We sell cooling to workshops of 100 to 150 m² in hot, dry regions.
We need an evaporative air cooler that sits on a bracket outside the wall and blows sideways through a duct into the building.

1. Volume is 4,000 a year. Ex-works cost is at most €400, with tooling spread over three years.
2. Airflow is 18,000 m³/h with a free outlet. Our ducts cost up to 80 Pa; tell us what is left then.
3. Outdoor air at 35 °C, with a wet bulb of 21 °C, leaves at 26 °C or less.
4. Supply is 220 V, 50 Hz, single phase, from an isolator. Total draw is at most 1.7 kW.
5. It fits within 1,250 mm wide, 1,350 mm deep including the outlet, and 1,000 mm high. Dry mass is at most 90 kg, for our hoist.
6. Our open bracket has two rails 600 mm apart crossing two rails 900 mm apart. M8 bolts come up through the four crossings.
7. Our duct is 650 mm square inside. Its flange has eight 7 mm holes, at the corners and side middles of a 680 mm square. The duct is always fitted and keeps hands from the outlet.
8. Mains water arrives at G1/2, 1 to 7 bar. It must enter the tank at least 20 mm above the rim, so that nothing can be sucked back. Drain and overflow are G1, downward through the bracket. A failed filling valve must not flood the tank over its rim.
9. The tank holds at least 25 L in normal running, to ride out short supply cuts.
10. One person cleans or changes the wetted parts with 400 mm of free room beside the cooler and the duct left in place.
11. It lives outdoors in sun, rain and hard water, and must dump its salty water by itself.
12. It takes commands from our wall controller over RS-485.

## Design

**What the air and the water ask for**

18,000 m³/h is 5 m³/s. Cooling it by 9 K would evaporate about 75 L/h, so the wetted surface and the fan set the size, and the filling valve must keep up. Water at its highest working level adds some 40 kg to the dry cooler. The bracket then carries about 120 kg.

**Three wet sides and one blowing side**

The duct takes one side, which leaves three for air to enter. A single pad opposite the fan would be simpler. Corners take about 290 mm of the width, and tank and lid about 280 mm of the height. At the size limits that leaves 960 x 720 mm, or 0.69 m², and air at 7.2 m/s, which would tear water off the pad.

I use three pads of 798 x 620 x 100 mm, 1.48 m² together, so 5 m³/s crosses them at 3.4 m/s. Three pads grown to the size limits would breathe more easily, but add roughly 8 kg to a cooler that already weighs 80 kg. I keep the smaller cabinet, 1,092 mm wide, until the buyer has answered on the airflow.

**A fan that fits the duct and the supply**

A centrifugal fan would cope better with 80 Pa of duct, but needs a scroll in the 800 mm between the pads. An axial fan blows straight into the duct. The impeller is 600 mm across in a ring of 612 mm bore, which leaves a 6 mm tip gap. Air at 5 m³/s passes that ring at 17 m/s.

A four-pole motor drives it directly at about 1,400 rpm. A six-pole motor would give only two thirds of the flow from the same impeller. The supply limit settles the power: a 1.1 kW motor takes about 1.4 kW, and a 1.5 kW motor of the same efficiency would take 1.9 kW. That leaves less air than asked, which only the buyer can accept.

Six blades in glass-filled nylon are clamped between two die-cast aluminium hub halves. Each blade pulls outward with 0.105 kg x 0.167 m x (147 rad/s)² = 380 N, which a collar on its root must take; the root's stress and fatigue life are still to be worked out. A key on the collar sets the pitch at 45°.

**Plastic where it is wet, steel where it shakes**

The cabinet has about 5.3 m² of skin. In 1 mm steel it would weigh some 23 kg more than in 3.8 mm polypropylene, and break the mass limit. Steel would also stand in salty water. Tank, lid, panels and posts are therefore injection moulded in UV-stabilised PP.

The cost aim shapes the tooling. One tool makes all three louvred panels, one makes the post for all four corners, and one clip closes every seam. The front panel needs a tool of its own for the fan opening. All slots form along one pull, so the panels need no slides.

The fan's supports are steel. A 1.5 mm outlet frame and rolled ring are welded together and powder coated. The motor sits on an 8 mm plate with four arms, welded to a 6 mm hoop inside the ring and galvanised. Arms bolted directly to the ring would bend its 1.5 mm sheet; the hoop is 4³ = 64 times as stiff for the same width.

**Keeping the fan's weight off the front panel**

PP creeps under bolts. Four M8 bolts therefore clamp the outlet frame through 48 mm stainless spacers to a 2 mm steel blanking plate, which is bolted to the two front posts. Those four M6 screws still squeeze bare PP, so the posts need steel sleeves there before release. The spacers pass through the panel with at least 2.3 mm of play all round. They stand 404 mm from the fan's axis, where a 40 K swing moves PP against steel by 404 mm x (0.00015 - 0.000012) x 40 = 2.2 mm. That leaves 0.1 mm for a panel off centre, so its holes must be made wider. A rubber pad in a saddle on the tank also supports the ring. The blanking plate closes the front panel's short slots, so little dry air gets past the pads.

**A shallow tank that cannot flood or suck back**

A full-width tank needs little depth. The float valve is sized to shut at 34 to 41 mm of water, and 0.98 m² x 34 mm is 33 L. The valve stands on a dry pier, and the lowest edge of its hood is 32 mm above the rim. Its 3 mm nozzle passes about 200 L/h at 1 bar, well above the evaporation. If it fails at 7 bar, 200 x √7 = 530 L/h runs in. A standpipe of 25 mm bore takes that with about 10 mm over its lip, which lies 50 mm below the rim.

Ribs under the tank floor run along the bracket's rails, and M8 inserts sit where they cross.

A 30 L/min pump feeds three troughs. Each has 32 holes of 4 mm, which pass 10 L/min under 23 mm of water. An electric drain valve dumps the salty water.

**Changing a pad from the side**

Pads that stay in the cabinet would need a second operation behind each panel. Here two stainless U-rods and four wing nuts clamp each pad to its louvred panel, so both come off together. The panel's foot drops behind the tank rim; two catches and two screws hold its top.

With a panel off, a hand could reach the impeller through an open bell mouth, and the wall controller could start it. A stainless guard therefore closes the bell mouth round the motor: ten rings of 2.5 mm square wire, welded on a hoop and twelve spokes of 3 x 8 mm strip. The strip stands on edge, so that a push bends it little. The guard's gaps are at most 19 mm wide and lie 136 mm from the blades; ISO 13857 allows slots of 20 mm from 120 mm on.

The guard costs air. Without it I reckon 13,000 m³/h with a free outlet and 10,000 through the duct, so the duct's 80 Pa cost 3,000 m³/h. The guard's wires and strips fill 14% of the opening and take about 21 Pa in the first case and 13 Pa in the second, which costs some 800 and 500 m³/h. The model that follows doesn't reach the airflow asked for, and can't be released before the buyer has answered on that.

**What is bought and how it goes together**

Motor, pump, valves, level switch, pads, hoses, glands and fasteners are bought. The control board sits in a sealed box on another dry pier.

The tank is fitted out and leak-tested first. Posts, blanking plate and front panel follow. The fan unit is built on the bench, slid in from the front and bolted through the spacers; then the bell mouth goes in from inside, and the guard after it, over the motor. Four bolts through the fan ring and the bell mouth into the guard's tapped lugs hold both. After wiring come the lid with its troughs, the panels with their pads, and the corner clips.

**Check against the brief**

1. Cost: not costed; parts, labour and a 12,000th of the tooling must be added up against €400. Shared tools, moulded cabinet parts and standard bought parts serve it.
2. Airflow: missed. I estimate 12,200 m³/h through the pads and the guard with a free outlet and about 9,500 with 80 Pa of duct. The fan alone, without pads or guard, would give 16,700. All this is still to be tested. For 18,000 the same fan and pads would need (18/12.2)³ = 3.2 times the power, far above the 1.7 kW allowed. Question to the buyer: are 12,200 m³/h free and 9,500 through the duct enough, or may a larger cooler with a new fan draw more than 1.7 kW and weigh more than 90 kg?
3. Outlet temperature: to be tested.
4. Power: 1.5 kW at 220 V by calculation, to be tested with the fan.
5. Size and mass: met, 1,092 x 1,191 x 903 mm and 80 kg.
6. Bracket: met, four M8 inserts at 600 x 900 mm.
7. Duct: met, 650 mm collar and eight 7 mm holes on a 680 mm square. The fan ring's edge stands 5 mm into it.
8. Water: threads met; valve outlet 32 mm above the rim, met. Shut-off from 1 to 7 bar and overflow are to be tested.
9. Reserve: 33 L at the lowest calculated shut-off level. In running the water stands a little lower, so this is to be tested.
10. Service room: met for the pads; cleaning the tank, pump and troughs through the openings is to be tested. Tilting the panel 14° and drawing it out 200 mm takes about 350 mm.
11. Weather and hard water: to be tested. The drain valve is provided, but the control that opens it isn't in the model yet.
12. RS-485: cable provided, but the board is still bare. Its circuit must be designed, then tested with the controller.

Weak spots remain. The fan turns at 23 Hz. I estimate the motor bracket's lowest mode at 35 Hz, but the cabinet's at about 18 and 28 Hz, so the first unit needs a vibration check. The front panel may warp by 7 mm when free and relies on the steel either side to flatten it. Warp of the other large mouldings is unknown, and so is the noise: the first must be worked out before tools are cut, the second measured. The tank floor will sag further with creep; how far is to be calculated. Some dry air still slips under the blanking plate and through the slit below the lid; both gaps need seals.

design.py (build123d, millimetres) builds the pieces and their assembly, and ends with product, the parts list, where each made piece names the folder of its shop programs. Its other words: bodies: what moves as one, the first standing still; joins: how the copies of a body hold; joints: a tree, each at 0 in the pose drawn; holds_by: the pair that keeps a setting, or hand, or load; cables: drawn only; order: each copy with the way it comes from, and how far; show: about six seconds of the product at work; stands: false if it is held, hung or bolted down; mounted: what a wall, door or bench holds; tube: a soft hose that may be pinched shut; yearly: how many are made in a year; spec: the ratings, loads, sizes and flows of such a product. Part 1 of 2:

FILE: design.py
"""Side-discharge evaporative air cooler of the 18,000 m3/h class.

A pump lifts water from the tank into troughs over three pads; the fan draws air through louvres and pads
and blows it into a duct, which guards its outlet; a wire guard closes its inlet. The cooler is bolted on an open bracket, through which its drain,
overflow and cables go down. The wall controller is installed apart, at the end of its RS-485 cable,
and the mains lead is wired to an isolator with a 30 mA residual-current breaker.
"""
from functools import cache
from math import cos, radians, sin, sqrt, tan

from build123d import *


# Cabinet: a square with round corners, crowned from top to bottom
HALF, CORNER_R = 546, 85
CORNER = HALF - CORNER_R
CROWN_R, CROWN_Z = 4000, 490
RIM_HALF, RIM_Z, LID_Z = 531, 140, 825
SIDES, CORNERS = (0, 90, 180, 270), (45, 135, 225, 315)
FACE = Plane.XZ  # levels on it are distances outward from the cabinet's middle

# Panels
WALL, SEAM, PANEL_TOP = 3.8, 2, 822.5
ROWS, ROW_PITCH, TOP_ROW = 10, 62.5, 760
GROOVE_DEPTH, GROOVE_H, GROOVE_END_H, RAMP, RAMP_R = 12, 37, 14, (415, 445), 15
SLOT_HALF, SLOT_LIP, BAR_DROP, BAR_H, COLUMNS = 398, 2, 17, 3.5, 6
LINE_Z, LABEL, LABEL_Z, ENGRAVED, PRY_X = 799, (190, 36), 799, 1.2, 215
LOCK_X, LOCK_Z, LOCK_SEAT, LUG_FACE = 315, 795, 501.5, 498
LOCK_WELL, LOCK_HOLE, PRY_W = 14, 6.5, 30
LUG_T, LUG_HOLE, U_NUT_T = 3, 10, 0.6  # the lid's lugs carry spring nuts for the locking screws, which float 2.5 each way
KEEPER_AT, KEEPER_Z, CATCH_GRIP = 496, 818, 2  # a spring catch behind each pry notch holds the unscrewed panel
LAND, LAND_R, OPENING_R, FOOT_GAP = 554, 325, 314, 300  # the front panel's seat for the outlet frame
RIB_T, RIB_DEPTH, STANDOFF_ROWS = 2.2, 13, (1, 5, 9)
ROD_SEAT_D = 27
TONGUE_INSET, TONGUE_H, TONGUE_HALF = 5, 12, 480  # the foot drops behind the tank's rim, and ends short of the seams
FOOT_STOP_X = 450  # ribs that meet the posts when the foot is home
ROW_TOPS = [TOP_ROW - row * ROW_PITCH for row in range(ROWS)]
CLIP_ZS = [ROW_TOPS[row] - GROOVE_END_H / 2 for row in (0, 5, 9)]
CLIP_L, CLIP_H, CLIP_T, CLIP_WINDOW = 70, 11, 3.5, 12

# Pads, and the U-rods that the wing nuts draw against their backs
PAD_W, PAD_H, PAD_T, PAD_Z, PAD_FACE = 798, 620, 100, 150, 506
ROD_D, ROD_X, ROD_BEND, ROD_END, ROD_THREAD = 6, 408, 18, 546, 30
ROD_BACK = PAD_FACE - PAD_T - ROD_D / 2
ROD_ZS = [ROW_TOPS[row] - BAR_DROP for row in (0, -1)]

# Posts and the tabs of tank and lid that they are screwed to
POST_WEB, POST_SIDE, POST_EDGE, POST_TOP = 692, 504, 415, 838
TAB_FACE, TAB_T = 676, 3.5
FOOT_HOLES, HEAD_HOLES = [(way * 7, RIM_Z + 6) for way in (-1, 1)], [(0, 790), (0, 822)]  # a drill clears the tank's rim
SOCKET_T, SOCKET_H, SOCKET_PLAY = 3, 15, 0.6  # on the tank's floor
BLANK_T, BLANK_HALF, BLANK_Z, BLANK_BOLT_X, BLANK_BOLT_ZS = 2, 455, (110, 780), 438, (270, 660)

# Tank
TANK_WALL, TANK_HALF, TANK_DRAFT, STEP_Z = 4, 521, 1.5, 105
RECESS_Y, RECESS_W, RECESS_BACK = -305, 160, 492
INLET_Y, INLET_Z, SKIRT_RISE_AT, SKIRT_RISE = -330, 72, 600, 17
FLOOR_Z, SUMP_DEPTH, RIB_PITCH, FLOOR_RIB_T = 28, 5, 150, 2.6  # raised to leave 11 of the drain's G1 thread free
# The bracket's rails, 600 and 900 apart, run right across under four ribs, and are bolted to M8 inserts where they cross
MOUNTS, INSERT_D, INSERT_L = [(x * 2 * RIB_PITCH, y * 3 * RIB_PITCH) for x in (-1, 1) for y in (-1, 1)], 9, 12
DRAIN, OVERFLOW, PUMP = (-75, 75), (75, -75), (-290, 290)  # the drain lies where the floor sags most
OVERFLOW_H, PUMP_SCREW_X = 60, 55  # the overflow's lip stands 20 above the highest working level
SADDLE_Y, SADDLE_PAD, SADDLE_SET = -430, (130, 80, 4), 3.5  # a rubber pad under the fan ring, free and squeezed

# A dry pier, clear of the pads' run-off, brings the cables up and carries the valves above the tank's rim
PIER_AT, PIER_L, PIER_W, ENTRY_XS, ENTRY_Y = (245, -160), 100, 190, (228, 262), -110
BRACKET_AT, BRACKET_L, BRACKET_H, BRACKET_W, BRACKET_T, VALVE_H = (203, -205), 70, 60, 80, 2, 40  # a spanner clears the foot
TAIL_L, TAIL_W = 48, 32  # of the valve bracket's foot
BRACKET_SCREWS, LEVEL_AT = [(BRACKET_L / 2, way * 27) for way in (-1, 1)], (BRACKET_L / 2, -72)
VALVE_HOLE, BRACKET_HOLES = 21.5, [(at, 5) for at in BRACKET_SCREWS] + [(LEVEL_AT, 10.5)]
SHANK_FLATS, FLATS_PLAY = 18.5, 0.3  # two flats on the float valve's shank and in its hole keep the float plumb

# Lid
LID_WALL, LID_TOP, LID_SLOPE, LID_EDGE_R = 4, 873, 20, 18
LID_RISE = 30  # sheds the rain

# Water distribution
TROUGH_L, TROUGH_W, TROUGH_H, TROUGH_AT, TROUGH_TOP, TROUGH_WALL = 780, 50, 60, 455, 850, 2.5
TROUGH_SCREW_X, SPILL_X, SPILL_DEPTH = 402, 350, 26
DRIPS, DRIP_D, DRIP_PITCH, DRIP_ROW = 32, 4, 24, 12  # 10 L/min stands 23 deep over these holes
PIPE_D, PIPE_WALL, PIPE_STOP, PUMP_H, BARB_D, BARB_L = 20, 1.5, 12, 120, 21, 30
PIPE_Z = TROUGH_TOP - PIPE_D / 2
SHORT_PIPE, LONG_PIPE = (TROUGH_AT - 10 - PIPE_STOP + way * PUMP[0] for way in (1, -1))
HOSE_Z, HOSE_TOP = FLOOR_Z + PUMP_H, PIPE_Z - 20

# Fan unit; its pieces have z along the air stream
FAN_Z, SHEET, BEND_R = 448, 1.5, 1.5
COLLAR, COLLAR_DEPTH, FLANGE, FLANGE_HOLE, FLANGE_HOLE_AT = 650, 86, 30, 7, 340
RING_BORE, RING_L, RING_FRONT, RIM_WIRE = 612, 280, 645, 5
RING_R = RING_BORE / 2 + SHEET
GUARD_HOLE, GUARD_HOLE_AT = 6, 52
CORNER_GAP, FRAME_HOLE, BEND_HALF = 0.5, 2 * RING_R + 0.2, COLLAR / 2 - 2 * BEND_R
FLANGE_L = COLLAR + FLANGE + BEND_R + SHEET - CORNER_GAP
BOLT_AT, BOLT_HOLE, SPACER_D, SPACER_WALL, SPACER_L = 286, 9, 14, 2.5, LAND - PAD_FACE  # steel spacers take the bolts' load
SPACER_HOLE = SPACER_D + 5  # the front panel shrinks and grows round them
# The motor's bracket is a galvanised weldment, stiff enough to keep its lowest mode well above the fan's 23 Hz
MOTOR_FACE, PLATE, PLATE_T, ARM_W, ARM_T, ARM_ROOT = 450, 190, 8, 50, 4, 92
HOOP_R, HOOP_T, HOOP_ANGLES, RING_BOLT_HOLE = RING_BORE / 2 - 0.5, 6, [22.5 + 45 * k for k in range(8)], 7
ARM_L, EARTH_HOLE_AT = HOOP_R - HOOP_T - ARM_ROOT, 45
BELL_AT, BELL_WALL, BELL_SPIGOT, BELL_FLARE_R, BELL_TURN = RING_FRONT - RING_L, 4, 34, 50, 75
# The inlet guard's gaps stay under 20, and it stands more than 120 from the blades; its window passes the motor's terminal box
GUARD_AT, GUARD_RINGS, GUARD_WIRE, GUARD_STRIP = 345, [101 + 21 * k for k in range(10)], 2.5, (3, 8)
GUARD_WINDOW, GUARD_LUG = (52, 125), 12
MOTOR_PCD, MOTOR_SPIGOT, MOTOR_D, MOTOR_L = 115, 95, 176, 230  # IEC 90 B14 face FT115
SHAFT_D, SHAFT_L, KEY, KEYWAY_TO = 24, 50, (8, 7, 40), 15.3  # IEC 90 shaft end, DIN 6885 key

# Impeller: at 1400 rpm this pitch takes 1.1 kW and gives about 16,700 m3/h free, 12,200 through pads and guard;
# it is balanced to G6.3 by drilling the hub's rim
IMPELLER_D, BLADES, BLADE_POSE, BLADE_PITCH, HUB_AT = 600, 6, 53, 45, 515
HUB_R, HUB_FLAT, HUB_H, HUB_WALL, HUB_GAP, HUB_BOLT_R, HUB_BOSS_H = 70, 68, 26, 4, 0.4, 56, 13
ROOT_D, ROOT_COLLAR_D, ROOT_X, NECK_X = 22, 28, 40, 78
ROOT_KEY_TIP, ROOT_KEY_ANGLE, HUB_BOSS_D = 18.5, BLADE_PITCH + 3, 40  # the key's flanks have draft in the hub's die
# radius, half chord, twist, camber, thickness
BLADE_SECTIONS = [(NECK_X, 28, 0, 0, 4.4), (110, 48, -1, 3, 4.4), (150, 56, -4, 6, 4.2),
                  (195, 52, -8, 6, 3.8), (250, 44, -12, 5, 3.4), (304, 35, -15, 3, 3)]
BLADE_EDGE = 2
CAP_D, CAP_H, CAP_DOME, CAP_WALL, CAP_AT, CAP_SCREW_R = 150, 60, 32, 2.5, 535, 61
CAP_SLOTS, CAP_SLOT_R, CAP_SEAT = 8, (18, 30), 6

# Control box
BOX_AT, BOX_Z, BOX_L, BOX_W, BOX_H, BOX_WALL = (230, 110), 150, 195, 145, 58, 2.5
GATE_POCKET_D, GATE_POCKET_DEPTH = 14, 1  # in the box's pier, for the stub of its sprue
BOX_SCREWS = [(x * (BOX_L / 2 - 6.5), y * (BOX_W / 2 - 6.5)) for x in (-1, 1) for y in (-1, 1)]
BOX_FIX_X, GASKET_W, GASKET_T, GASKET_SET, COVER_T, COVER_LIP, COVER_STOP_D, GLAND_Z = 86, 11, 3, 2, 3, 14, 6.4, 32
BOARD_L, BOARD_W, BOARD_T, BOARD_Y, BOARD_Z = 156, 86, 1.6, 6, 11
BOARD_HOLES = [(x * (BOARD_L / 2 - 6), y * (BOARD_W / 2 - 6)) for x in (-1, 1) for y in (-1, 1)]
TERMINAL_Y, FUSE_AT, FUSE_PITCH = 36, (-60, -24), 22.5
# side of the box, gland's x, first terminal's x, terminal pitch, cores
CIRCUITS = {"mains": (-1, -64, -60, 7.5, ("L", "N", "PE")), "fan": (-1, -32, -35, 7.5, ("PE", "N", "L")),
            "pump": (-1, 0, -3.5, 7.5, ("N", "L")), "drain": (-1, 32, 20.5, 7.5, ("N", "L")),
            "inlet": (-1, 64, 44.5, 7.5, ("N", "L")), "level": (1, -16, -15, 5, ("SENSE", "GND")),
            "controller": (1, 32, 25, 5, ("GND", "B", "A", "FEED"))}

LOW = (Align.CENTER, Align.CENTER, Align.MIN)
HIGH = (Align.CENTER, Align.CENTER, Align.MAX)


def slope(degrees):
    return tan(radians(degrees))


def sag(z):
    """How far the crowned side lies inside its widest line at this height."""
    return CROWN_R - sqrt(CROWN_R**2 - (z - CROWN_Z) ** 2)


def drafted(sketch, start, end, draft, plane=Plane.XY):
    """The sketch, drawn from level start to level end, narrowing by the draft."""
    solid = Solid.extrude_taper(sketch.face(), (0, 0, abs(end - start)), draft)
    return plane.offset(start).location * (solid if end > start else solid.mirror(Plane.XY))


def block(length, width, start, end, draft, r=0, at=(0, 0), plane=Plane.XY):
    with BuildSketch() as outline:
        with Locations(at):
            RectangleRounded(length, width, r) if r else Rectangle(length, width)
    return drafted(outline.sketch, start, end, draft, plane)


def peg(d, start, end, draft, at=(0, 0), plane=Plane.XY):
    base = Plane(plane.from_local_coords((*at, start)), z_dir=plane.z_dir * (end - start))
    return Solid.make_cone(d / 2, d / 2 - abs(end - start) * slope(draft), abs(end - start), base)


def around(angles, solids):
    return [Rot(0, 0, angle) * solid for angle in angles for solid in solids]


# ---- Panels

def skin(inset, bottom=STEP_Z, top=LID_TOP):
    """All that lies behind the crowned front side and its two corners."""
    crown = lambda z: (CROWN_R - HALF - sqrt((CROWN_R - inset) ** 2 - (z - CROWN_Z) ** 2), z)
    with BuildSketch(Plane.YZ) as section:
        with BuildLine():
            ThreePointArc(crown(bottom), crown((bottom + top) / 2), crown(top))
            Polyline(crown(top), (-CORNER, top), (-CORNER, bottom), crown(bottom))
        make_face()
    with BuildPart() as side:
        extrude(section.sketch, amount=CORNER, both=True)
        for way in (-1, 1):
            revolve(Pos(way * CORNER, 0, 0) * section.sketch.face(), Axis((way * CORNER, -CORNER, 0), (0, 0, way)), 60)
    return side.part


def band(bottom, top, end_top, inset):
    """One louvre band: low along the slots, rising by a ramp to its height at the corners."""
    right = [(HALF, bottom + inset), (HALF, end_top - inset)]
    if end_top > top:
        right += [(RAMP[1] + inset / 3, end_top - inset), (RAMP[0] + inset / 3, top - inset)]
    with BuildSketch() as outline:
        Polygon(*right, *[(-x, z) for x, z in reversed(right)], align=None)
        if end_top > top:
            fillet([v for v in outline.vertices() if abs(v.X) < HALF - 1], RAMP_R)
    return drafted(outline.sketch, PAD_FACE - 16, HALF + 1, 1, FACE)


@cache
def relief(inset, front):
    """The panel's face with its grooves and foot, as a solid that lies behind it."""
    bottoms = [z - 1 for z in ROW_TOPS[1:]] + [RIM_Z - 0.3]
    with BuildPart() as p:
        add([band(bottom, z - GROOVE_H + 1, z - GROOVE_END_H + 1, inset) for bottom, z in zip(bottoms, ROW_TOPS)])
        add(band(TOP_ROW - 1, PANEL_TOP + 0.5, PANEL_TOP + 0.5, inset))
        add(skin(inset), mode=Mode.INTERSECT)
        add(skin(GROOVE_DEPTH + inset, RIM_Z - inset, PANEL_TOP - 2 + 2 * inset))
        add(skin(TONGUE_INSET + inset, RIM_Z - TONGUE_H - inset, RIM_Z + 5))
        if front:
            add(peg(2 * LAND_R - 1.2 * inset, PAD_FACE, LAND - inset, 1, (0, FAN_Z), FACE))
    return p.part


def between_seams():
    """The wedge of the cabinet that one panel fills."""
    tip, far = SEAM / sqrt(2), 2 * HALF
    with BuildPart() as p:
        with BuildSketch():
            Polygon((0, -tip), (-far, -far - tip), (far, -far - tip), align=None)
        extrude(amount=far)
    return p.part


def rod_seat(z):
    return HALF - GROOVE_DEPTH - round(sag(z)) + 2


ROD_HOLES = [(way * ROD_X, z) for z in ROD_ZS for way in (-1, 1)]
LOCK_HOLES = [(way * LOCK_X, LOCK_Z) for way in (-1, 1)]
FRAME_BOLTS = [(x * BOLT_AT, FAN_Z + z * BOLT_AT) for x in (-1, 1) for z in (-1, 1)]


def fan_opening():
    """Round for the fan ring, and open at the foot"""
    return [peg(2 * OPENING_R, PAD_FACE - 1, LAND + 1, 1, (0, FAN_Z), FACE),
            block(FOOT_GAP, 80, PAD_FACE - 1, LAND + 1, 1, at=(0, RIM_Z), plane=FACE)]


def pry_notches():
    """Through each of them the mould forms the back of a catch and its 45 degree ramp, and a screwdriver lets it go."""
    ramp = Plane((0, 0.3 - KEEPER_AT, KEEPER_Z), z_dir=(0, -1, 1))
    return [block(PRY_W, 12, LAND, KEEPER_AT - 15, 0.5, at=(way * PRY_X, PANEL_TOP), plane=FACE).split(ramp) for way in (-1, 1)]


def catches():
    """Spring tongues with a 25 degree lead-in"""
    peak = KEEPER_Z + CATCH_GRIP
    lead_in = Plane((0, CATCH_GRIP + 1.3 - KEEPER_AT, peak), z_dir=(0, -slope(25), -1))
    root = HALF - sag(KEEPER_Z) - WALL / 2
    return [block(PRY_W - 6, 6.3, root, KEEPER_AT - 12, 0.5, at=(way * PRY_X, peak - 2.8), plane=FACE).split(lead_in) for way in (-1, 1)]


def panel(front):
    """The face that all four sides share; the front panel, from a mould of its own, has the fan's opening."""
    column, pad_mid = 2 * SLOT_HALF / COLUMNS, PAD_Z + PAD_H / 2
    fence_end = PAD_FACE if front else PAD_FACE - 16

    # a fence round the pad lets no air pass by, and upright ribs stand the pad off
    ribs = [block(RIB_T, PAD_H + 2, HALF, fence_end, 0.5, at=(way * (SLOT_HALF + 2.2), pad_mid), plane=FACE) for way in (-1, 1)]
    ribs += [block(2 * SLOT_HALF + 5, RIB_T, HALF, fence_end, 0.5, at=(0, z), plane=FACE) for z in (PAD_Z - 0.75, PAD_Z + PAD_H + 0.9)]
    ribs += [peg(LOCK_WELL + 6, LAND, LUG_FACE, 0.5, at, FACE) for at in LOCK_HOLES] + catches()
    if not front:
        ribs += [block(RIB_T, 24, HALF, POST_SIDE + 0.5, 0.5, at=(way * FOOT_STOP_X, RIM_Z + 14), plane=FACE) for way in (-1, 1)]
    with BuildPart() as behind_ribs:
        add(skin(GROOVE_DEPTH + RIB_DEPTH))
        for row in STANDOFF_ROWS:
            add(block(2 * SLOT_HALF, 22, HALF, PAD_FACE - 1, 1, at=(0, ROW_TOPS[row] + 12.5), plane=FACE), mode=Mode.SUBTRACT)
    with BuildPart() as grid:  # and a fin stiffens each thin bar
        add([block(2 * SLOT_HALF + 4, RIB_T, HALF, PAD_FACE, 0.5, at=(0, top - BAR_DROP), plane=FACE) for top in ROW_TOPS[1:]])
        if front:
            ribs += [peg(SPACER_HOLE + 6.5, HALF, PAD_FACE, 0.5, at, FACE) for at in FRAME_BOLTS]
            add([peg(2 * LAND_R - 1, PAD_FACE, LAND, 0.5, (0, FAN_Z), FACE),
                 block(2 * BOLT_AT + 30, LID_Z, PAD_FACE, LAND, 0.5, at=(0, FAN_Z), plane=FACE)], mode=Mode.SUBTRACT)
        else:
            add([block(RIB_T, PAD_H + 2, HALF, PAD_FACE, 0.5, at=((k - COLUMNS / 2) * column, pad_mid), plane=FACE) for k in range(1, COLUMNS)])
        add(behind_ribs.part, mode=Mode.SUBTRACT)
    ribs += grid.solids()
    with BuildPart() as hollow:
        add(relief(WALL, front))
        if front:  # cored where the seat and the upper spacers' sleeves run into a band
            add(block(240, 4, PAD_FACE, HALF - GROOVE_DEPTH - 2, 0.5, at=(0, TOP_ROW + 3.6), plane=FACE))
            add([block(20, 4, PAD_FACE, HALF - sag(z) - WALL, 0.5, at=(x, z - 14.8), plane=FACE) for x, z in FRAME_BOLTS if z > FAN_Z])
        else:
            add([peg(ROD_SEAT_D - 4, PAD_FACE, rod_seat(at[1]) - WALL, 1, at, FACE) for at in ROD_HOLES])
        add(ribs, mode=Mode.SUBTRACT)

    with BuildPart() as engraving:
        add(block(*LABEL, LAND, PAD_FACE, 0.5, 4, (0, LABEL_Z), FACE))
        for way in (-1, 1):
            start = LABEL[0] / 2 + 5
            add([block(HALF - start, 5, LAND, PAD_FACE - 16, 0.5, at=(way * (HALF + start) / 2, LINE_Z), plane=FACE),
                 block(6, 14, LAND, PAD_FACE, 0.5, at=(way * (start + 2), LINE_Z - 5), plane=FACE)])
        add(skin(ENGRAVED), mode=Mode.SUBTRACT)

    holes = [peg(LOCK_WELL, LAND, LOCK_SEAT, 0.5, at, FACE) for at in LOCK_HOLES] + pry_notches()
    holes += [peg(LOCK_HOLE, LUG_FACE - 1, LOCK_SEAT + 1, 1, at, FACE) for at in LOCK_HOLES]
    holes += [block(60, 20, PAD_FACE - 16, LAND, 0.5, at=(way * (TONGUE_HALF + 30), RIM_Z - 10.5), plane=FACE) for way in (-1, 1)]
    for z in CLIP_ZS:  # notches for the prongs of the corner clips
        edge = CORNER + (CORNER_R - GROOVE_DEPTH - sag(z) - CLIP_WINDOW / 2 - WALL - 2.5) / sqrt(2)
        holes += [block(40, CLIP_H + 1.5, PAD_FACE - 16, LAND, 1, at=(way * (edge + 20), z), plane=FACE) for way in (-1, 1)]
    if front:
        holes += [peg(SPACER_HOLE + 0.5, PAD_FACE - 1, LAND + 1, 0.5, at, FACE) for at in FRAME_BOLTS]
        holes += fan_opening()

    with BuildSketch(FACE.offset(PAD_FACE)) as slots:
        for top in ROW_TOPS:
            spans = [(top - GROOVE_H + SLOT_LIP, top - BAR_DROP - BAR_H / 2)]
            spans += [(top - BAR_DROP + BAR_H / 2, top - SLOT_LIP)] if top < TOP_ROW else []
            for z0, z1 in spans:
                with Locations((0, (z0 + z1) / 2)), GridLocations(column, 0, COLUMNS, 1):
                    Rectangle(column - WALL, z1 - z0)
        if front:
            with Locations((0, FAN_Z)):
                Rectangle(2 * BOLT_AT + 34, LID_Z, mode=Mode.SUBTRACT)
                Circle(LAND_R + 2, mode=Mode.SUBTRACT)
        else:
            with Locations((-10, TOP_ROW - 9), (10, TOP_ROW - 9)):
                SlotOverall(12, 5)
            with Locations(ROD_HOLES):
                Circle(ROD_SEAT_D / 2 + 1, mode=Mode.SUBTRACT)
        with Locations(ROD_HOLES):
            Circle(ROD_D / 2 + 0.5)

    with BuildPart() as p:
        add(relief(0, front))
        if front:
            add([peg(SPACER_HOLE + 6, PAD_FACE, LAND, 0.5, at, FACE) for at in FRAME_BOLTS])
        else:
            add([peg(ROD_SEAT_D, PAD_FACE, rod_seat(at[1]), 1, at, FACE) for at in ROD_HOLES])
        add(between_seams(), mode=Mode.INTERSECT)
        add(engraving.solids() + holes, mode=Mode.SUBTRACT)
        add(hollow.part, mode=Mode.SUBTRACT)
        extrude(slots.sketch, amount=LAND - PAD_FACE, mode=Mode.SUBTRACT, clean=False)
    return p.part


def make_louvre_panel():
    return panel(front=False)


def make_front_panel():
    return panel(front=True)


# ---- Corners; the diagonal lies along -y

SEAM_AT = CORNER * sqrt(2) + CORNER_R - GROOVE_DEPTH  # floor of the grooves at the seam, at its widest

CLIP_STANDOFF = WALL + 3  # from there to the post's seat
PRONG_T, BARB, CATCH = 1.6, 0.6, -CLIP_STANDOFF - WALL - 0.1


def barb_windows():
    """The mould forms the barbs' 45 degree return ramps through the clip's face"""
    pin = block(2.2, CLIP_H - 3.5, CLIP_T + 1, CATCH - 2, 0.5, at=(CLIP_WINDOW / 2 + 0.65, 0))
    return around((0, 180), [pin.split(Plane((CLIP_WINDOW / 2, 0, CATCH - 0.1), z_dir=(1, 0, 1)))])


def clip_notches():
    """Room for a screwdriver's blade under each end of a clip"""
    r = CORNER_R - GROOVE_DEPTH
    under = Location((0, 0, -r), (90, 0, 0)) * Solid.make_cylinder(r + 1.5, CLIP_H, Plane.XY.offset(-CLIP_H / 2))
    return [block(10, 6, -14, 0, 1, at=(way * (CLIP_L / 2 + 1), 0)) & under for way in (-1, 1)]


def clip_place(z):
    """On the floor of a groove, leaning with the crown."""
    return Pos(0, sag(z) - SEAM_AT, z) * Rot(-(z - CROWN_Z) / CROWN_R * 57.3, 0, 0) * FACE.location

def make_corner_clip():
    """An arc that snaps into the post and keeps the edges of both panels from springing out; z is outward."""
    r = CORNER_R - GROOVE_DEPTH
    catch, x = CATCH, CLIP_WINDOW / 2 - 0.2
    with BuildPart() as p:
        with Locations(Location((0, 0, -r), (90, 0, 0))):
            Cylinder(r + CLIP_T, 2 * CLIP_H)
            Cylinder(r, 2 * CLIP_H, mode=Mode.SUBTRACT)
        add(block(CLIP_L, CLIP_H, -12, CLIP_T + 1, 1), mode=Mode.INTERSECT)
        with BuildPart(mode=Mode.SUBTRACT):
            add(block(CLIP_L - 8, 3, CLIP_T + 1, -12, 1))
            with Locations(Location((0, 0, -r), (90, 0, 0))):
                Cylinder(r + CLIP_T - 1.2, CLIP_H, mode=Mode.SUBTRACT)
        with BuildPart() as prongs:
            with BuildSketch(Plane.XZ):
                Polygon((x, 1), (x - PRONG_T - 0.3, 1), (x - PRONG_T, catch - 3.7), (x - 0.7, catch - 3.7), (x + 0.2 + BARB, catch - 1.3),
                        (x + 0.2 + BARB, catch + 0.1), (x - 0.15, catch + 0.3), align=None)
                mirror(about=Plane.YZ)
            extrude(amount=CLIP_H / 2 - 2, both=True)
            add(block(2 * CLIP_WINDOW, CLIP_H - 4, 1, catch - 4, 1), mode=Mode.INTERSECT)
        add(barb_windows() + clip_notches(), mode=Mode.SUBTRACT)
    return p.part


def post_body(inset):
    """The post's angle section with its three seats for the clips."""
    web, side, back = POST_WEB - inset, POST_SIDE * sqrt(2) - inset * sqrt(2), (POST_SIDE + POST_EDGE) / sqrt(2) - 10
    with BuildPart() as p:
        with BuildSketch():
            Polygon((web - side, -web), (side - web, -web), (side - back, -back), (back - side, -back), align=None)
        extrude(amount=LID_TOP)
        for z in CLIP_ZS:
            with BuildPart():
                add(block(37 - 2 * inset, 34 - 2 * inset, web - 1, SEAM_AT, 2, at=(0, z), plane=FACE))
                split(bisect_by=Plane(clip_place(z)).offset(-CLIP_STANDOFF - inset), keep=Keep.BOTTOM)
    return p.part


def tab_plane(root):
    """The drafted face of a tab that grows from the tank's floor or the lid's ceiling."""
    return Plane((0, -TAB_FACE, root), x_dir=(1, 0, 0), z_dir=(0, -1, slope(0.5) * (1 if root < FAN_Z else -1)))


POST_SCREWS = [(FLOOR_Z, at) for at in FOOT_HOLES] + [(LID_TOP - LID_WALL, at) for at in HEAD_HOLES]


def make_post(drilled=True):
    with BuildPart() as p:
        add(post_body(0))
        add(post_body(WALL), mode=Mode.SUBTRACT)
        add(block(160, POST_TOP - FLOOR_Z, POST_WEB - 44, SEAM_AT, 0.5, at=(0, (POST_TOP + FLOOR_Z) / 2), plane=FACE), mode=Mode.INTERSECT)
        with BuildSketch(mode=Mode.PRIVATE) as inner_quarter:
            Rectangle(2 * POST_EDGE, 2 * HALF, rotation=45)
            Rectangle(2 * POST_EDGE, 2 * HALF, rotation=-45)
        extrude(inner_quarter.sketch, amount=LID_TOP, mode=Mode.SUBTRACT)
        with BuildPart():
            add([block(110, 2.4, POST_WEB, POST_WEB - 24, 0.5, at=(0, z), plane=FACE) for z in (230, 320, 400, 490, 600, 710)])
            add(post_body(WALL / 2), mode=Mode.INTERSECT)
        for root, at in POST_SCREWS:
            with BuildPart():
                add(peg(10, POST_WEB - 1, TAB_FACE - 3, 0.5, at, FACE))
                split(bisect_by=tab_plane(root))
        add([peg(3.9, TAB_FACE - 3, POST_WEB + 1, 0.5, at, FACE) for _, at in POST_SCREWS], mode=Mode.SUBTRACT)
        add([block(CLIP_WINDOW + 0.3, CLIP_H + 0.3, POST_WEB, SEAM_AT, 0.5, at=(0, z), plane=FACE) for z in CLIP_ZS], mode=Mode.SUBTRACT)
        if drilled:
            add(drills(POST_HOLES), mode=Mode.SUBTRACT)
    return p.part


def post_tab(root, tip):
    """A U-shaped tab inside the post's angle."""
    middle = TAB_FACE - 13
    with BuildPart() as p:
        add(block(44, 26, root, tip, 0.5, at=(0, -middle)))
        add(block(44 - 2 * TAB_T, 26, tip, root, 0.5, at=(0, -middle + TAB_T)), mode=Mode.SUBTRACT)
    return p.part


def post_socket():
    """The foot of the post's web stands between these ribs"""
    apart = WALL + SOCKET_PLAY + SOCKET_T
    return [block(30, SOCKET_T, FLOOR_Z, FLOOR_Z + SOCKET_H, 2, at=(0, (WALL + way * apart) / 2 - POST_WEB)) for way in (-1, 1)]


# Holes drilled after moulding: place (z out of the hole), diameter, depth
def drills(holes):
    return [place * Solid.make_cylinder(d / 2, depth + 1, Plane.XY.offset(-depth)) for place, d, depth in holes]


def on_face(at, level, angle=0, inward=False):
    """A place on an upright face of the side or corner at that angle; z points outward, or inward."""
    return Rot(0, 0, angle) * FACE.offset(level).location * Pos(*at, 0) * Rot(180 * inward, 0, 0)


def tab_screws(tip, holes):
    return [on_face((x, z), TAB_FACE - TAB_T - (abs(tip - z) + 4) * slope(0.5), angle, True) for angle in CORNERS for x, z in holes]


FOOT_TAB_TIP, HEAD_TAB_TIP = RIM_Z + 14, 778
FOOT_SCREWS, HEAD_SCREWS = tab_screws(FOOT_TAB_TIP, FOOT_HOLES), tab_screws(HEAD_TAB_TIP, HEAD_HOLES)
POST_HOLES = [(on_face((way * BLANK_BOLT_X, z), POST_SIDE, -way * 45), 6.6, WALL + 2) for way in (-1, 1) for z in BLANK_BOLT_ZS]
INLET = Pos(RECESS_BACK + INLET_Z * slope(TANK_DRAFT), INLET_Y, INLET_Z) * Rot(0, 90 + TANK_DRAFT, 0)
LOCKS = [on_face(at, LOCK_SEAT, angle) for angle in SIDES for at in LOCK_HOLES]
U_NUTS = [at * Pos(0, 0, LUG_FACE - LOCK_SEAT) for at in LOCKS]
TANK_HOLES = [(INLET, VALVE_HOLE, TANK_WALL + 8)]
TANK_HOLES += [(on_face(at, TAB_FACE, angle), 5.3, TAB_T + 4) for angle in CORNERS for at in FOOT_HOLES]
LID_HOLES = [(at, 5.3, TAB_T + 4) for at in HEAD_SCREWS] + [(at * Pos(0, 0, -U_NUT_T), LUG_HOLE, LUG_T + 5) for at in U_NUTS]


# ---- Tank and lid

def tank_body(inset):
    with BuildPart() as p:
        half = TANK_HALF - inset
        add(block(2 * half, 2 * half, STEP_Z + inset, inset and FLOOR_Z - TANK_WALL + inset, TANK_DRAFT, half - CORNER))
        recess = block(100 + 2 * inset, RECESS_W + 2 * inset, 0, STEP_Z + inset, TANK_DRAFT, 6 + inset, (RECESS_BACK + 50, RECESS_Y))
        add(recess, mode=Mode.SUBTRACT)
        half = RIM_HALF - inset
        add(block(2 * half, 2 * half, RIM_Z, STEP_Z + inset, 1, half - CORNER))
    return p.part


def piers(inset, bottom):
    """Hollow piers for the fan ring, the control box and the valves"""
    with BuildPart() as p:
        add(block(170 - 2 * inset, 115 - 2 * inset, bottom, RIM_Z + 20, 3, 14 - inset + 3, (0, SADDLE_Y)))
        with Locations(Location((0, SADDLE_Y, FAN_Z), (90, 0, 0))):
            Cylinder(RING_R + SADDLE_SET + (inset or -1.2), 200, mode=Mode.SUBTRACT)
        add(block(BOX_L + 25 - 2 * inset, BOX_W - 2 * inset, bottom, BOX_Z - inset, 3, 14 - inset + 3, BOX_AT))
        add(block(PIER_L - 2 * inset, PIER_W - 2 * inset, bottom, BOX_Z - inset, 3, 14 - inset + 3, PIER_AT))
    return p.part


def make_saddle_pad():
    """Flat rubber, as it lies in the saddle's pocket"""
    length, width, thickness = SADDLE_PAD
    with BuildPart() as p:
        with Locations(Location((0, SADDLE_Y, FAN_Z), (90, 0, 0))):
            Cylinder(RING_R + SADDLE_SET, 2 * width)
            Cylinder(RING_R + SADDLE_SET - thickness, 2 * width, mode=Mode.SUBTRACT)
        add(block(length, width, RIM_Z + 10, RIM_Z - 10, 1, at=(0, SADDLE_Y)), mode=Mode.INTERSECT)
    return p.part


def sump(inset):
    """The drain's well"""
    return peg(100 - inset, FLOOR_Z - TANK_WALL + inset + 1, FLOOR_Z - TANK_WALL + inset - SUMP_DEPTH, 45, DRAIN)


PUMP_SCREWS = [(PUMP[0] + way * PUMP_SCREW_X, PUMP[1]) for way in (-1, 1)]
FIXING_SCREWS = [(BOX_AT[0] + way * BOX_FIX_X, BOX_AT[1]) for way in (-1, 1)]
PIER_SCREWS = [(BRACKET_AT[0] + x, BRACKET_AT[1] + y) for x, y in BRACKET_SCREWS]


def make_tank(drilled=True):
    underside, skirt = FLOOR_Z - TANK_WALL, TANK_HALF - STEP_Z * slope(TANK_DRAFT) - 3
    with BuildPart() as under_floor:
        add(block(2 * skirt, 2 * skirt, 0, underside, 0.5, skirt - CORNER))
        add(block(108, RECESS_W + 8, underside, 0, 0.5, 10, (RECESS_BACK + 50.5, RECESS_Y)), mode=Mode.SUBTRACT)
        for at in [k * RIB_PITCH for k in range(-3, 4)]:
            add([block(FLOOR_RIB_T, 2 * HALF, underside, 0, 0.5, at=(at, 0)),
                 block(2 * HALF, FLOOR_RIB_T, underside, 0, 0.5, at=(0, at))], mode=Mode.SUBTRACT)
        add([sump(0), peg(8, underside, 0, 1)] + [peg(9, underside, FLOOR_Z - 16, 1, at) for at in PUMP_SCREWS], mode=Mode.SUBTRACT)
        add([peg(2 * INSERT_D, underside, 0, 1, at) for at in MOUNTS], mode=Mode.SUBTRACT)
    with BuildPart() as p:
        add(tank_body(0))
        add([tank_body(TANK_WALL), *under_floor.solids()], mode=Mode.SUBTRACT)
        with BuildSketch(Plane.XZ):  # the skirt rises toward the corners
            Polygon((SKIRT_RISE_AT, 0), (SKIRT_RISE_AT + 120, 0), (SKIRT_RISE_AT + 120, SKIRT_RISE), align=None)
        revolve(axis=Axis.Z, mode=Mode.SUBTRACT)
        add(piers(0, underside + 0.5))
        add([*piers(TANK_WALL, -1).solids(), sump(TANK_WALL), make_saddle_pad()], mode=Mode.SUBTRACT)
        add(around(CORNERS, [post_tab(FLOOR_Z, FOOT_TAB_TIP), *post_socket()]))
        add([peg(9, BOX_Z - 1, BOX_Z - 16, 1, at) for at in FIXING_SCREWS + PIER_SCREWS])
        for top, screws in ((FLOOR_Z, PUMP_SCREWS), (BOX_Z, FIXING_SCREWS + PIER_SCREWS)):
            add([peg(3.4, top, top - 13, 0.5, at) for at in screws], mode=Mode.SUBTRACT)
        add(peg(GATE_POCKET_D, BOX_Z, BOX_Z - GATE_POCKET_DEPTH, 30, BOX_AT), mode=Mode.SUBTRACT)
        add([peg(34.5, FLOOR_Z + 1, 5, 1, at) for at in (DRAIN, OVERFLOW)], mode=Mode.SUBTRACT)
        add([peg(16.5, BOX_Z + 1, BOX_Z - TANK_WALL - 1, 1, (x, ENTRY_Y)) for x in ENTRY_XS], mode=Mode.SUBTRACT)
        add([peg(INSERT_D - 0.3, INSERT_L, underside, 1, at) for at in MOUNTS], mode=Mode.SUBTRACT)
        with Locations(MOUNTS):
            Cylinder(INSERT_D / 2, INSERT_L, align=LOW, mode=Mode.SUBTRACT)
        if drilled:
            add(drills(TANK_HOLES), mode=Mode.SUBTRACT)
    return p.part


def lid_body(inset):
    half, top = RIM_HALF - inset / cos(radians(LID_SLOPE)), LID_TOP - inset
    with BuildPart() as p:
        add(block(2 * half, 2 * half, LID_Z, top, LID_SLOPE, half - CORNER))
        fillet(p.faces().sort_by(Axis.Z)[-1].edges(), LID_EDGE_R - inset)
        for z, size in ((top, 820), (top + LID_RISE, 540)):
            with BuildSketch(Plane.XY.offset(z)):
                Rectangle(size, size)
        loft(ruled=True)
    return p.part


TROUGH_SIDES = SIDES[1:]
TROUGH_SCREWS = [Rot(0, 0, angle) * Pos(way * TROUGH_SCREW_X, -TROUGH_AT, 0) for angle in TROUGH_SIDES for way in (-1, 1)]


def make_lid(drilled=True):
    ceiling, keeper = LID_TOP - LID_WALL, TROUGH_AT - TROUGH_W / 2 + 1
    with BuildPart() as room:
        add(lid_body(LID_WALL / 2))
        add(block(2 * RIM_HALF - 8, 2 * RIM_HALF - 8, LID_Z, HEAD_TAB_TIP - 1, 0.5, 60))
    with BuildPart() as inside:  # ribs, lugs, lands and bosses
        ribs = [block(2 * keeper, 2.6, ceiling + 1, TROUGH_TOP, 0.5, at=(0, -keeper)),
                block(2 * keeper, 2.6, ceiling + LID_RISE + 1, ceiling - 8, 0.5, at=(0, -140))]
        lug_y = U_NUT_T + LUG_T / 2 - LUG_FACE
        lugs = [block(40, LUG_T + 1.2, ceiling + 1, LOCK_Z - 8, 0.5, at=(x, lug_y)) for x, _ in LOCK_HOLES]
        gussets = [block(3, 12, ceiling + 1, LOCK_Z + 20, 0.5, at=(x + way * 17, lug_y + 6)) for x, _ in LOCK_HOLES for way in (-1, 1)]
        keepers = [block(3.2, 11, ceiling + 1, KEEPER_Z, 0.5, at=(way * PRY_X, -KEEPER_AT - 5)) for way in (-1, 1)]
        add(around(SIDES, ribs + lugs + gussets + keepers))
        add(around(CORNERS, [post_tab(ceiling, HEAD_TAB_TIP), block(134, 3, ceiling + 1, POST_TOP, 0.5, at=(0, 23.5 - TAB_FACE))]))
        add([at * peg(9.5, ceiling + 1, TROUGH_TOP, 0.5) for at in TROUGH_SCREWS])
        add([at * peg(3.5, TROUGH_TOP, ceiling - 1, 0.5) for at in TROUGH_SCREWS], mode=Mode.SUBTRACT)
        add(room.part, mode=Mode.INTERSECT)
    with BuildPart() as p:
        add(lid_body(0))
        add(lid_body(LID_WALL), mode=Mode.SUBTRACT)
        add(inside.solids())
        if drilled:
            add(drills(LID_HOLES), mode=Mode.SUBTRACT)
    return p.part


# ---- Water distribution and pad rods

def valve_hole():
    with BuildSketch() as hole:
        Circle(VALVE_HOLE / 2)
        Rectangle(2 * VALVE_HOLE, SHANK_FLATS + FLATS_PLAY, mode=Mode.INTERSECT)
    return hole.sketch


def make_valve_bracket():
    """A back nut clamps the float valve to its upright; the level switch hangs from the tail of its foot"""
    middle = BRACKET_T / 2
    with BuildPart() as p:
        with BuildSketch(Plane.XZ):
            with BuildLine():
                FilletPolyline((middle, BRACKET_H), (middle, middle), (BRACKET_L, middle), radius=BRACKET_T + middle)
            trace(line_width=BRACKET_T)
        extrude(amount=BRACKET_W / 2, both=True)
        with Locations((LEVEL_AT[0], -BRACKET_W / 2)):
            Box(TAIL_W, TAIL_L, BRACKET_T, align=(Align.CENTER, Align.MAX, Align.MIN))
        with BuildSketch(Location((0, 0, VALVE_H), (0, 90, 0))):
            add(valve_hole())
        extrude(amount=BRACKET_T, mode=Mode.SUBTRACT)
        for at, d in BRACKET_HOLES:
            with Locations(at):
                Hole(d / 2)
    return p.part


def trough_body(inset):
    return block(TROUGH_L - 2 * inset, TROUGH_W - 2 * inset, TROUGH_TOP, TROUGH_TOP - TROUGH_H + inset, 3, 7 - inset)


def make_trough():
    """A deep channel that drips on the middle of the pad; if its holes clog, two notches spill away from the fan."""
    with BuildPart() as p:
        add(trough_body(0))
        add([block(34, 20, TROUGH_TOP, TROUGH_TOP - 3, 1, 4, (way * (TROUGH_SCREW_X - 7), 0)) for way in (-1, 1)])
        add(trough_body(TROUGH_WALL), mode=Mode.SUBTRACT)
        with BuildSketch(Plane.XZ):
            with Locations([(way * SPILL_X, TROUGH_TOP) for way in (-1, 1)]):
                Polygon((-20, 0), (-16, -SPILL_DEPTH), (16, -SPILL_DEPTH), (20, 0), align=None)
        extrude(amount=TROUGH_W, mode=Mode.SUBTRACT)
        with BuildSketch(Plane.XZ):
            with Locations([(way * PUMP[1], PIPE_Z) for way in (-1, 1)]):
                Circle(PIPE_D / 2)
                Trapezoid(PIPE_D + 0.4, PIPE_D / 2, 88.85, rotation=180, align=(Align.CENTER, Align.MAX))
        extrude(amount=-TROUGH_W, mode=Mode.SUBTRACT)
        add([peg(4.7, TROUGH_TOP, TROUGH_TOP - 4, 1, (way * TROUGH_SCREW_X, 0)) for way in (-1, 1)], mode=Mode.SUBTRACT)
        with Locations([((k - (DRIPS - 1) / 2) * DRIP_PITCH, DRIP_ROW * (-1) ** k, TROUGH_TOP - TROUGH_H) for k in range(DRIPS)]):
            Cylinder(DRIP_D / 2, TROUGH_WALL, align=LOW, mode=Mode.SUBTRACT)
    return p.part


def tube(outer, bore, length):
    with BuildPart() as p:
        Cylinder(outer / 2, length, align=LOW)
        Cylinder(bore / 2, length, align=LOW, mode=Mode.SUBTRACT)
    return p.part


def make_short_pipe():
    return tube(PIPE_D, PIPE_D - 2 * PIPE_WALL, SHORT_PIPE)


def make_long_pipe():
    return tube(PIPE_D, PIPE_D - 2 * PIPE_WALL, LONG_PIPE)


def make_pad_rod():
    with BuildPart() as p:
        with BuildLine() as path:
            FilletPolyline((-ROD_X, -ROD_END), (-ROD_X, -ROD_BACK), (ROD_X, -ROD_BACK), (ROD_X, -ROD_END), radius=ROD_BEND)
        with BuildSketch(Plane((-ROD_X, -ROD_END, 0), z_dir=(0, 1, 0))):
            Circle(ROD_D / 2)
        sweep(path=path.line)
    return p.part


# ---- Fan unit

def make_outlet_frame():
    """Back plate, collar and duct flange, folded from one blank, its corners welded shut; z = 0 lies on the front panel."""
    half, outer_r = COLLAR / 2, BEND_R + SHEET
    flat = half - BEND_R
    with BuildPart() as side:
        with BuildSketch(Plane.YZ):
            with BuildLine():
                middle, low, high = half + SHEET / 2, SHEET / 2, COLLAR_DEPTH - SHEET / 2
                FilletPolyline((flat - 1, low), (middle, low), (middle, high), (half + outer_r + 1, high), radius=BEND_R + SHEET / 2)
            trace(line_width=SHEET)
        extrude(amount=BEND_HALF, both=True)
        with Locations((0, middle, COLLAR_DEPTH / 2)):
            Box(COLLAR - CORNER_GAP, SHEET, COLLAR_DEPTH - 2 * outer_r)
        with BuildSketch(Plane.XY.offset(COLLAR_DEPTH - SHEET)):  # runs through one corner and butts at the other
            with Locations((half + FLANGE, half + FLANGE)):
                Rectangle(FLANGE_L, FLANGE - outer_r, align=Align.MAX)
            with Locations((0, FLANGE_HOLE_AT), (FLANGE_HOLE_AT, FLANGE_HOLE_AT)):
                Circle(FLANGE_HOLE / 2, mode=Mode.SUBTRACT)
        extrude(amount=SHEET)
    with BuildPart() as p:
        with BuildSketch():
            Rectangle(2 * flat, 2 * BEND_HALF)
            Rectangle(2 * BEND_HALF, 2 * flat)
            Circle(FRAME_HOLE / 2, mode=Mode.SUBTRACT)
            with GridLocations(2 * BOLT_AT, 2 * BOLT_AT, 2, 2):
                Circle(BOLT_HOLE / 2, mode=Mode.SUBTRACT)
        extrude(amount=SHEET)
        add(around(SIDES, [side.part]))
    return p.part


def make_spacer():
    return tube(SPACER_D, SPACER_D - 2 * SPACER_WALL, SPACER_L)


def radial(angle, r, z):
    """A place on a cylinder; z points outward."""
    return Rot(0, 0, angle) * Pos(r, 0, z) * Rot(0, 90, 0)


def rolled(r, wall, length, holes):
    """A ring behind its front edge at z = 0, with holes: angle, distance from that edge, diameter."""
    with BuildPart() as p:
        Cylinder(r, length, align=HIGH)
        Cylinder(r - wall, length, align=HIGH, mode=Mode.SUBTRACT)
        add(drills([(radial(angle, r, -back), d, wall + 1) for angle, back, d in holes]), mode=Mode.SUBTRACT)
    return p.part


HOOP_HOLES = [(angle, ARM_W / 2, RING_BOLT_HOLE) for angle in HOOP_ANGLES]
BELL_HOLES = [(radial(angle, HOOP_R, BELL_SPIGOT / 2), RING_BOLT_HOLE, BELL_WALL + 4) for angle in CORNERS]
RING_HOLES = [(angle, GUARD_HOLE_AT, GUARD_HOLE) for angle in CORNERS]
RING_HOLES += [(angle, RING_FRONT - MOTOR_FACE + back, d) for angle, back, d in HOOP_HOLES]

RING_HOLES += [(angle, RING_L - BELL_SPIGOT / 2, RING_BOLT_HOLE) for angle in CORNERS]


def make_fan_ring():
    return rolled(RING_R, SHEET, RING_L, RING_HOLES)


def make_motor_hoop():
    return rolled(HOOP_R, HOOP_T, ARM_W, HOOP_HOLES)

def make_bell_mouth(drilled=True):
    """Rounds the fan's inlet; z = 0 is the ring's rear edge"""
    bore, taper = HOOP_R - BELL_WALL, BELL_SPIGOT * slope(0.5)
    with BuildPart() as p:
        with BuildSketch(Plane.XZ):
            with BuildLine():
                inner = JernArc((bore, 0), (0, -1), BELL_FLARE_R, BELL_TURN)
                outer = JernArc((HOOP_R, 0), (0, -1), BELL_FLARE_R - BELL_WALL, BELL_TURN)
                Line(inner @ 1, outer @ 1)
                Polyline(inner @ 0, (bore - taper, BELL_SPIGOT), (HOOP_R - taper, BELL_SPIGOT), outer @ 0)
            make_face()
        revolve(axis=Axis.Z)
        if drilled:
            add(drills(BELL_HOLES), mode=Mode.SUBTRACT)
    return p.part


def make_inlet_guard():
    """Rings of square wire, welded on strips that stand on edge; z = 0 faces the fan, and four tapped lugs take the bell mouth's bolts"""
    (half, foot), (strip, depth) = GUARD_WINDOW, GUARD_STRIP
    inner, outer, upward = GUARD_RINGS[0], GUARD_RINGS[-1], (Align.CENTER, Align.MIN)
    face, bolt = HOOP_R - BELL_WALL - 0.3, BELL_AT + BELL_SPIGOT / 2 - GUARD_AT
    with BuildPart() as p:
        with BuildSketch(Plane.XY.offset(0.5 - GUARD_WIRE)):  # hoop, spokes and the window's frame
            Circle(outer + strip / 2)
            Circle(outer - strip / 2, mode=Mode.SUBTRACT)
            with PolarLocations((inner + outer) / 2, 12, 15):
                Rectangle(outer - inner, strip)
            with Locations((0, -foot - strip / 2)):
                Rectangle(2 * half + strip, 45, align=upward)
            with Locations((0, strip / 2 - foot)):
                Rectangle(2 * half - strip, 60, align=upward, mode=Mode.SUBTRACT)
        extrude(amount=-depth)
        with BuildSketch():
            for r in reversed(GUARD_RINGS):
                Circle(r + GUARD_WIRE / 2)
                Circle(r - GUARD_WIRE / 2, mode=Mode.SUBTRACT)
            with Locations((0, -foot)):
                Rectangle(2 * half, 60, align=upward, mode=Mode.SUBTRACT)
        extrude(amount=-GUARD_WIRE)
        with Locations([Rot(0, 0, angle) * Pos(face, 0, -9) for angle in CORNERS]):
            Box(GUARD_LUG, GUARD_LUG, bolt + 16, align=(Align.MAX, Align.CENTER, Align.MIN))
        add(drills([(radial(angle, face, bolt), 6, GUARD_LUG + 1) for angle in CORNERS]), mode=Mode.SUBTRACT)
    return p.part


def make_rim_wire():
    with BuildPart() as p:
        Torus(RING_R + RIM_WIRE / 2, RIM_WIRE / 2)
    return p.part


def make_motor_arm():
    with BuildPart() as p:
        Box(ARM_L, ARM_T, ARM_W, align=(Align.MIN, Align.CENTER, Align.MAX))
        with Locations(Location((EARTH_HOLE_AT, 0, -ARM_W / 2), (90, 0, 0))):
            Hole(2.75)
    return p.part


def make_motor_plate():
    with BuildPart() as p:
        with BuildSketch():
            RectangleRounded(PLATE, PLATE, 20)
            Circle(MOTOR_SPIGOT / 2 + 0.25, mode=Mode.SUBTRACT)
            with PolarLocations(MOTOR_PCD / 2, 4):
                Circle(4.5, mode=Mode.SUBTRACT)
        extrude(amount=PLATE_T)
    return p.part


def make_blanking_plate():  # behind the short slots
    with BuildPart() as p:
        with BuildSketch():
            with Locations((0, sum(BLANK_Z) / 2)):
                RectangleRounded(2 * BLANK_HALF, BLANK_Z[1] - BLANK_Z[0], 10)
            with Locations((0, FAN_Z)):
                Circle(RING_R + 1, mode=Mode.SUBTRACT)
                with PolarLocations(RING_R, len(HOOP_ANGLES), HOOP_ANGLES[0]):  # the hoop's bolts pass here
                    Rectangle(12, 16, mode=Mode.SUBTRACT)
            with Locations(FRAME_BOLTS):
                Circle(BOLT_HOLE / 2, mode=Mode.SUBTRACT)
            with Locations(BLANK_BOLTS):
                Circle(3.5, mode=Mode.SUBTRACT)
        extrude(amount=BLANK_T)
    return p.part


BLANK_BOLTS = [(way * BLANK_BOLT_X, z) for way in (-1, 1) for z in BLANK_BOLT_ZS]


# ---- Impeller; x runs along a blade, z with the air

def root_shape(grow):
    """A blade's round root, grown by a wall. Its collar rises to a key toward the leading edge, which sets and locks the pitch."""
    r, collar, tip = ROOT_D / 2 + grow, ROOT_COLLAR_D / 2 + grow, ROOT_KEY_TIP + grow / sin(radians(ROOT_KEY_ANGLE))
    end, foot = HUB_R - 1 if grow else NECK_X, collar * sin(radians(ROOT_KEY_ANGLE))
    flank = (tip - foot) * slope(ROOT_KEY_ANGLE)
    with BuildPart() as p:
        with BuildSketch():
            Polygon((ROOT_X - 1 - grow, 0), (ROOT_X + 0.4 - grow, tip + 1), (ROOT_X + 4.2 + grow, tip + 1), (ROOT_X + 5.5 + grow, r),
                    (end - bool(grow), r), (end, 0), align=None)
        revolve(axis=Axis.X)
        with BuildSketch(Plane.YZ):
            Circle(collar)
            Polygon((-tip, 0), (-foot, -flank), (-foot, flank), align=None)
        extrude(amount=NECK_X + 1, mode=Mode.INTERSECT)
    return p.part


def blade_point(section, across):
    """A point on the blade's cambered middle surface; across runs from -1 to 1."""
    x, half_chord, twist, camber, _ = section
    return Vector(x, across * half_chord, across * half_chord * slope(twist) + camber * across**2)


def blade_core():
    """The hollow of the root"""
    with BuildPart() as p:
        with BuildSketch():
            Polygon((ROOT_X - 20, 0), (ROOT_X - 20, 8.2), (NECK_X - 2, 7), (NECK_X + 21, 1.2), (NECK_X + 21, 0), align=None)
        revolve(axis=Axis.X)
    return p.part


def make_blade():
    with BuildPart() as p:
        for section in BLADE_SECTIONS:
            edge, middle = Vector(0, 0, BLADE_EDGE / 2), Vector(0, 0, section[4] / 2)
            lead, centre, trail = (blade_point(section, across) for across in (-1, 0, 1))
            with BuildLine(mode=Mode.PRIVATE) as outline:
                ThreePointArc(lead + edge, centre + middle, trail + edge)
                Line(trail + edge, trail - edge)
                ThreePointArc(trail - edge, centre - middle, lead - edge)
                Line(lead - edge, lead + edge)
            add(Face(Wire(outline.edges())))
        loft()
        with Locations(Rot(-BLADE_PITCH, 0, 0)):
            Cylinder(IMPELLER_D / 2, IMPELLER_D, rotation=(0, 0, 180), mode=Mode.INTERSECT)
        add(root_shape(0))
        with BuildSketch():
            Polygon((NECK_X, 0), (NECK_X, ROOT_D / 2), (NECK_X + 23, 4), (NECK_X + 25, 1), (NECK_X + 25, 0), align=None)
        revolve(axis=Axis.X)
        add(blade_core(), mode=Mode.SUBTRACT)
    return p.part


BLADE_ANGLES = [k * 360 / BLADES for k in range(BLADES)]
HUB_BOLTS = [Rot(0, 0, angle + 180 / BLADES) * Pos(HUB_BOLT_R, 0, 0) for angle in BLADE_ANGLES]
CAP_SCREWS = [(way * CAP_SCREW_R, 0) for way in (-1, 1)]
CAP_BOSS_H = CAP_AT - HUB_AT + CAP_SEAT


def sockets(front, grow=0):
    """The blades' roots at their pitch, as one half of the hub sees them; their keys lie in the rear half."""
    return around(BLADE_ANGLES, [Rot(BLADE_PITCH + 180 * (not front), 0, 0) * root_shape(grow)])


def hub_pins(front):
    """The holes that are cored from the parting."""
    return [at * peg(4.6, 0, HUB_BOSS_H, 3) for at in HUB_BOLTS] + [peg(HUB_BOSS_D + 0.5, 0, HUB_WALL + 1, 2)] * front


def hub_half(front, machined):
    """z = 0 is the plane of the blades' axes; the halves stand apart, so that their bolts squeeze the roots.
    The rear half has the whole bore and keyway, and the front half is a clamp plate that its boss centres."""
    face = HUB_GAP / 2
    with BuildSketch() as plate:
        RegularPolygon(HUB_FLAT, BLADES, major_radius=False)
        fillet(plate.vertices(), 30)
    with BuildPart() as p:
        add(drafted(plate.sketch, face, face + HUB_WALL, 2))
        add(sockets(front, HUB_WALL) + [at * peg(14, face, HUB_BOSS_H, 2) for at in HUB_BOLTS])
        split(bisect_by=Plane.XY.offset(face))
        if front:
            add([peg(10, face, CAP_BOSS_H, 2, at) for at in CAP_SCREWS])
        else:
            add([peg(HUB_BOSS_D, face, way * HUB_H, 2) for way in (-1, 1)])
            add([peg(SHAFT_D - 1, way * HUB_H, face, 2) for way in (-1, 1)], mode=Mode.SUBTRACT)
        add(sockets(front) + hub_pins(front), mode=Mode.SUBTRACT)
        if machined:
            with Locations(HUB_BOLTS):
                Cylinder(3.3 if front else 3, 3 * HUB_H, mode=Mode.SUBTRACT)
            if front:
                with Locations([(*at, CAP_BOSS_H) for at in CAP_SCREWS]):
                    Cylinder(2, 2 * (CAP_BOSS_H - 5), mode=Mode.SUBTRACT)
            else:
                Cylinder(SHAFT_D / 2, 3 * HUB_H, mode=Mode.SUBTRACT)
                Box(KEYWAY_TO, KEY[0], 3 * HUB_H, align=(Align.MIN, Align.CENTER, Align.CENTER), mode=Mode.SUBTRACT)
    return p.part


def make_front_hub(machined=True):
    return hub_half(True, machined)


def make_rear_hub(machined=True):
    return hub_half(False, machined)


def cap_body(inset):
    r, shoulder = CAP_D / 2 - inset, CAP_H - CAP_DOME
    with BuildPart() as p:
        with BuildSketch(Plane.XZ):
            with BuildLine():
                dome = EllipticalCenterArc((5, shoulder), r - 6, CAP_DOME - inset, start_angle=0, arc_size=90)
                Polyline(dome @ 1, (0, CAP_H - inset), (0, 0), (r, 0), dome @ 0)
            make_face()
        revolve(axis=Axis.Z)
    return p.part
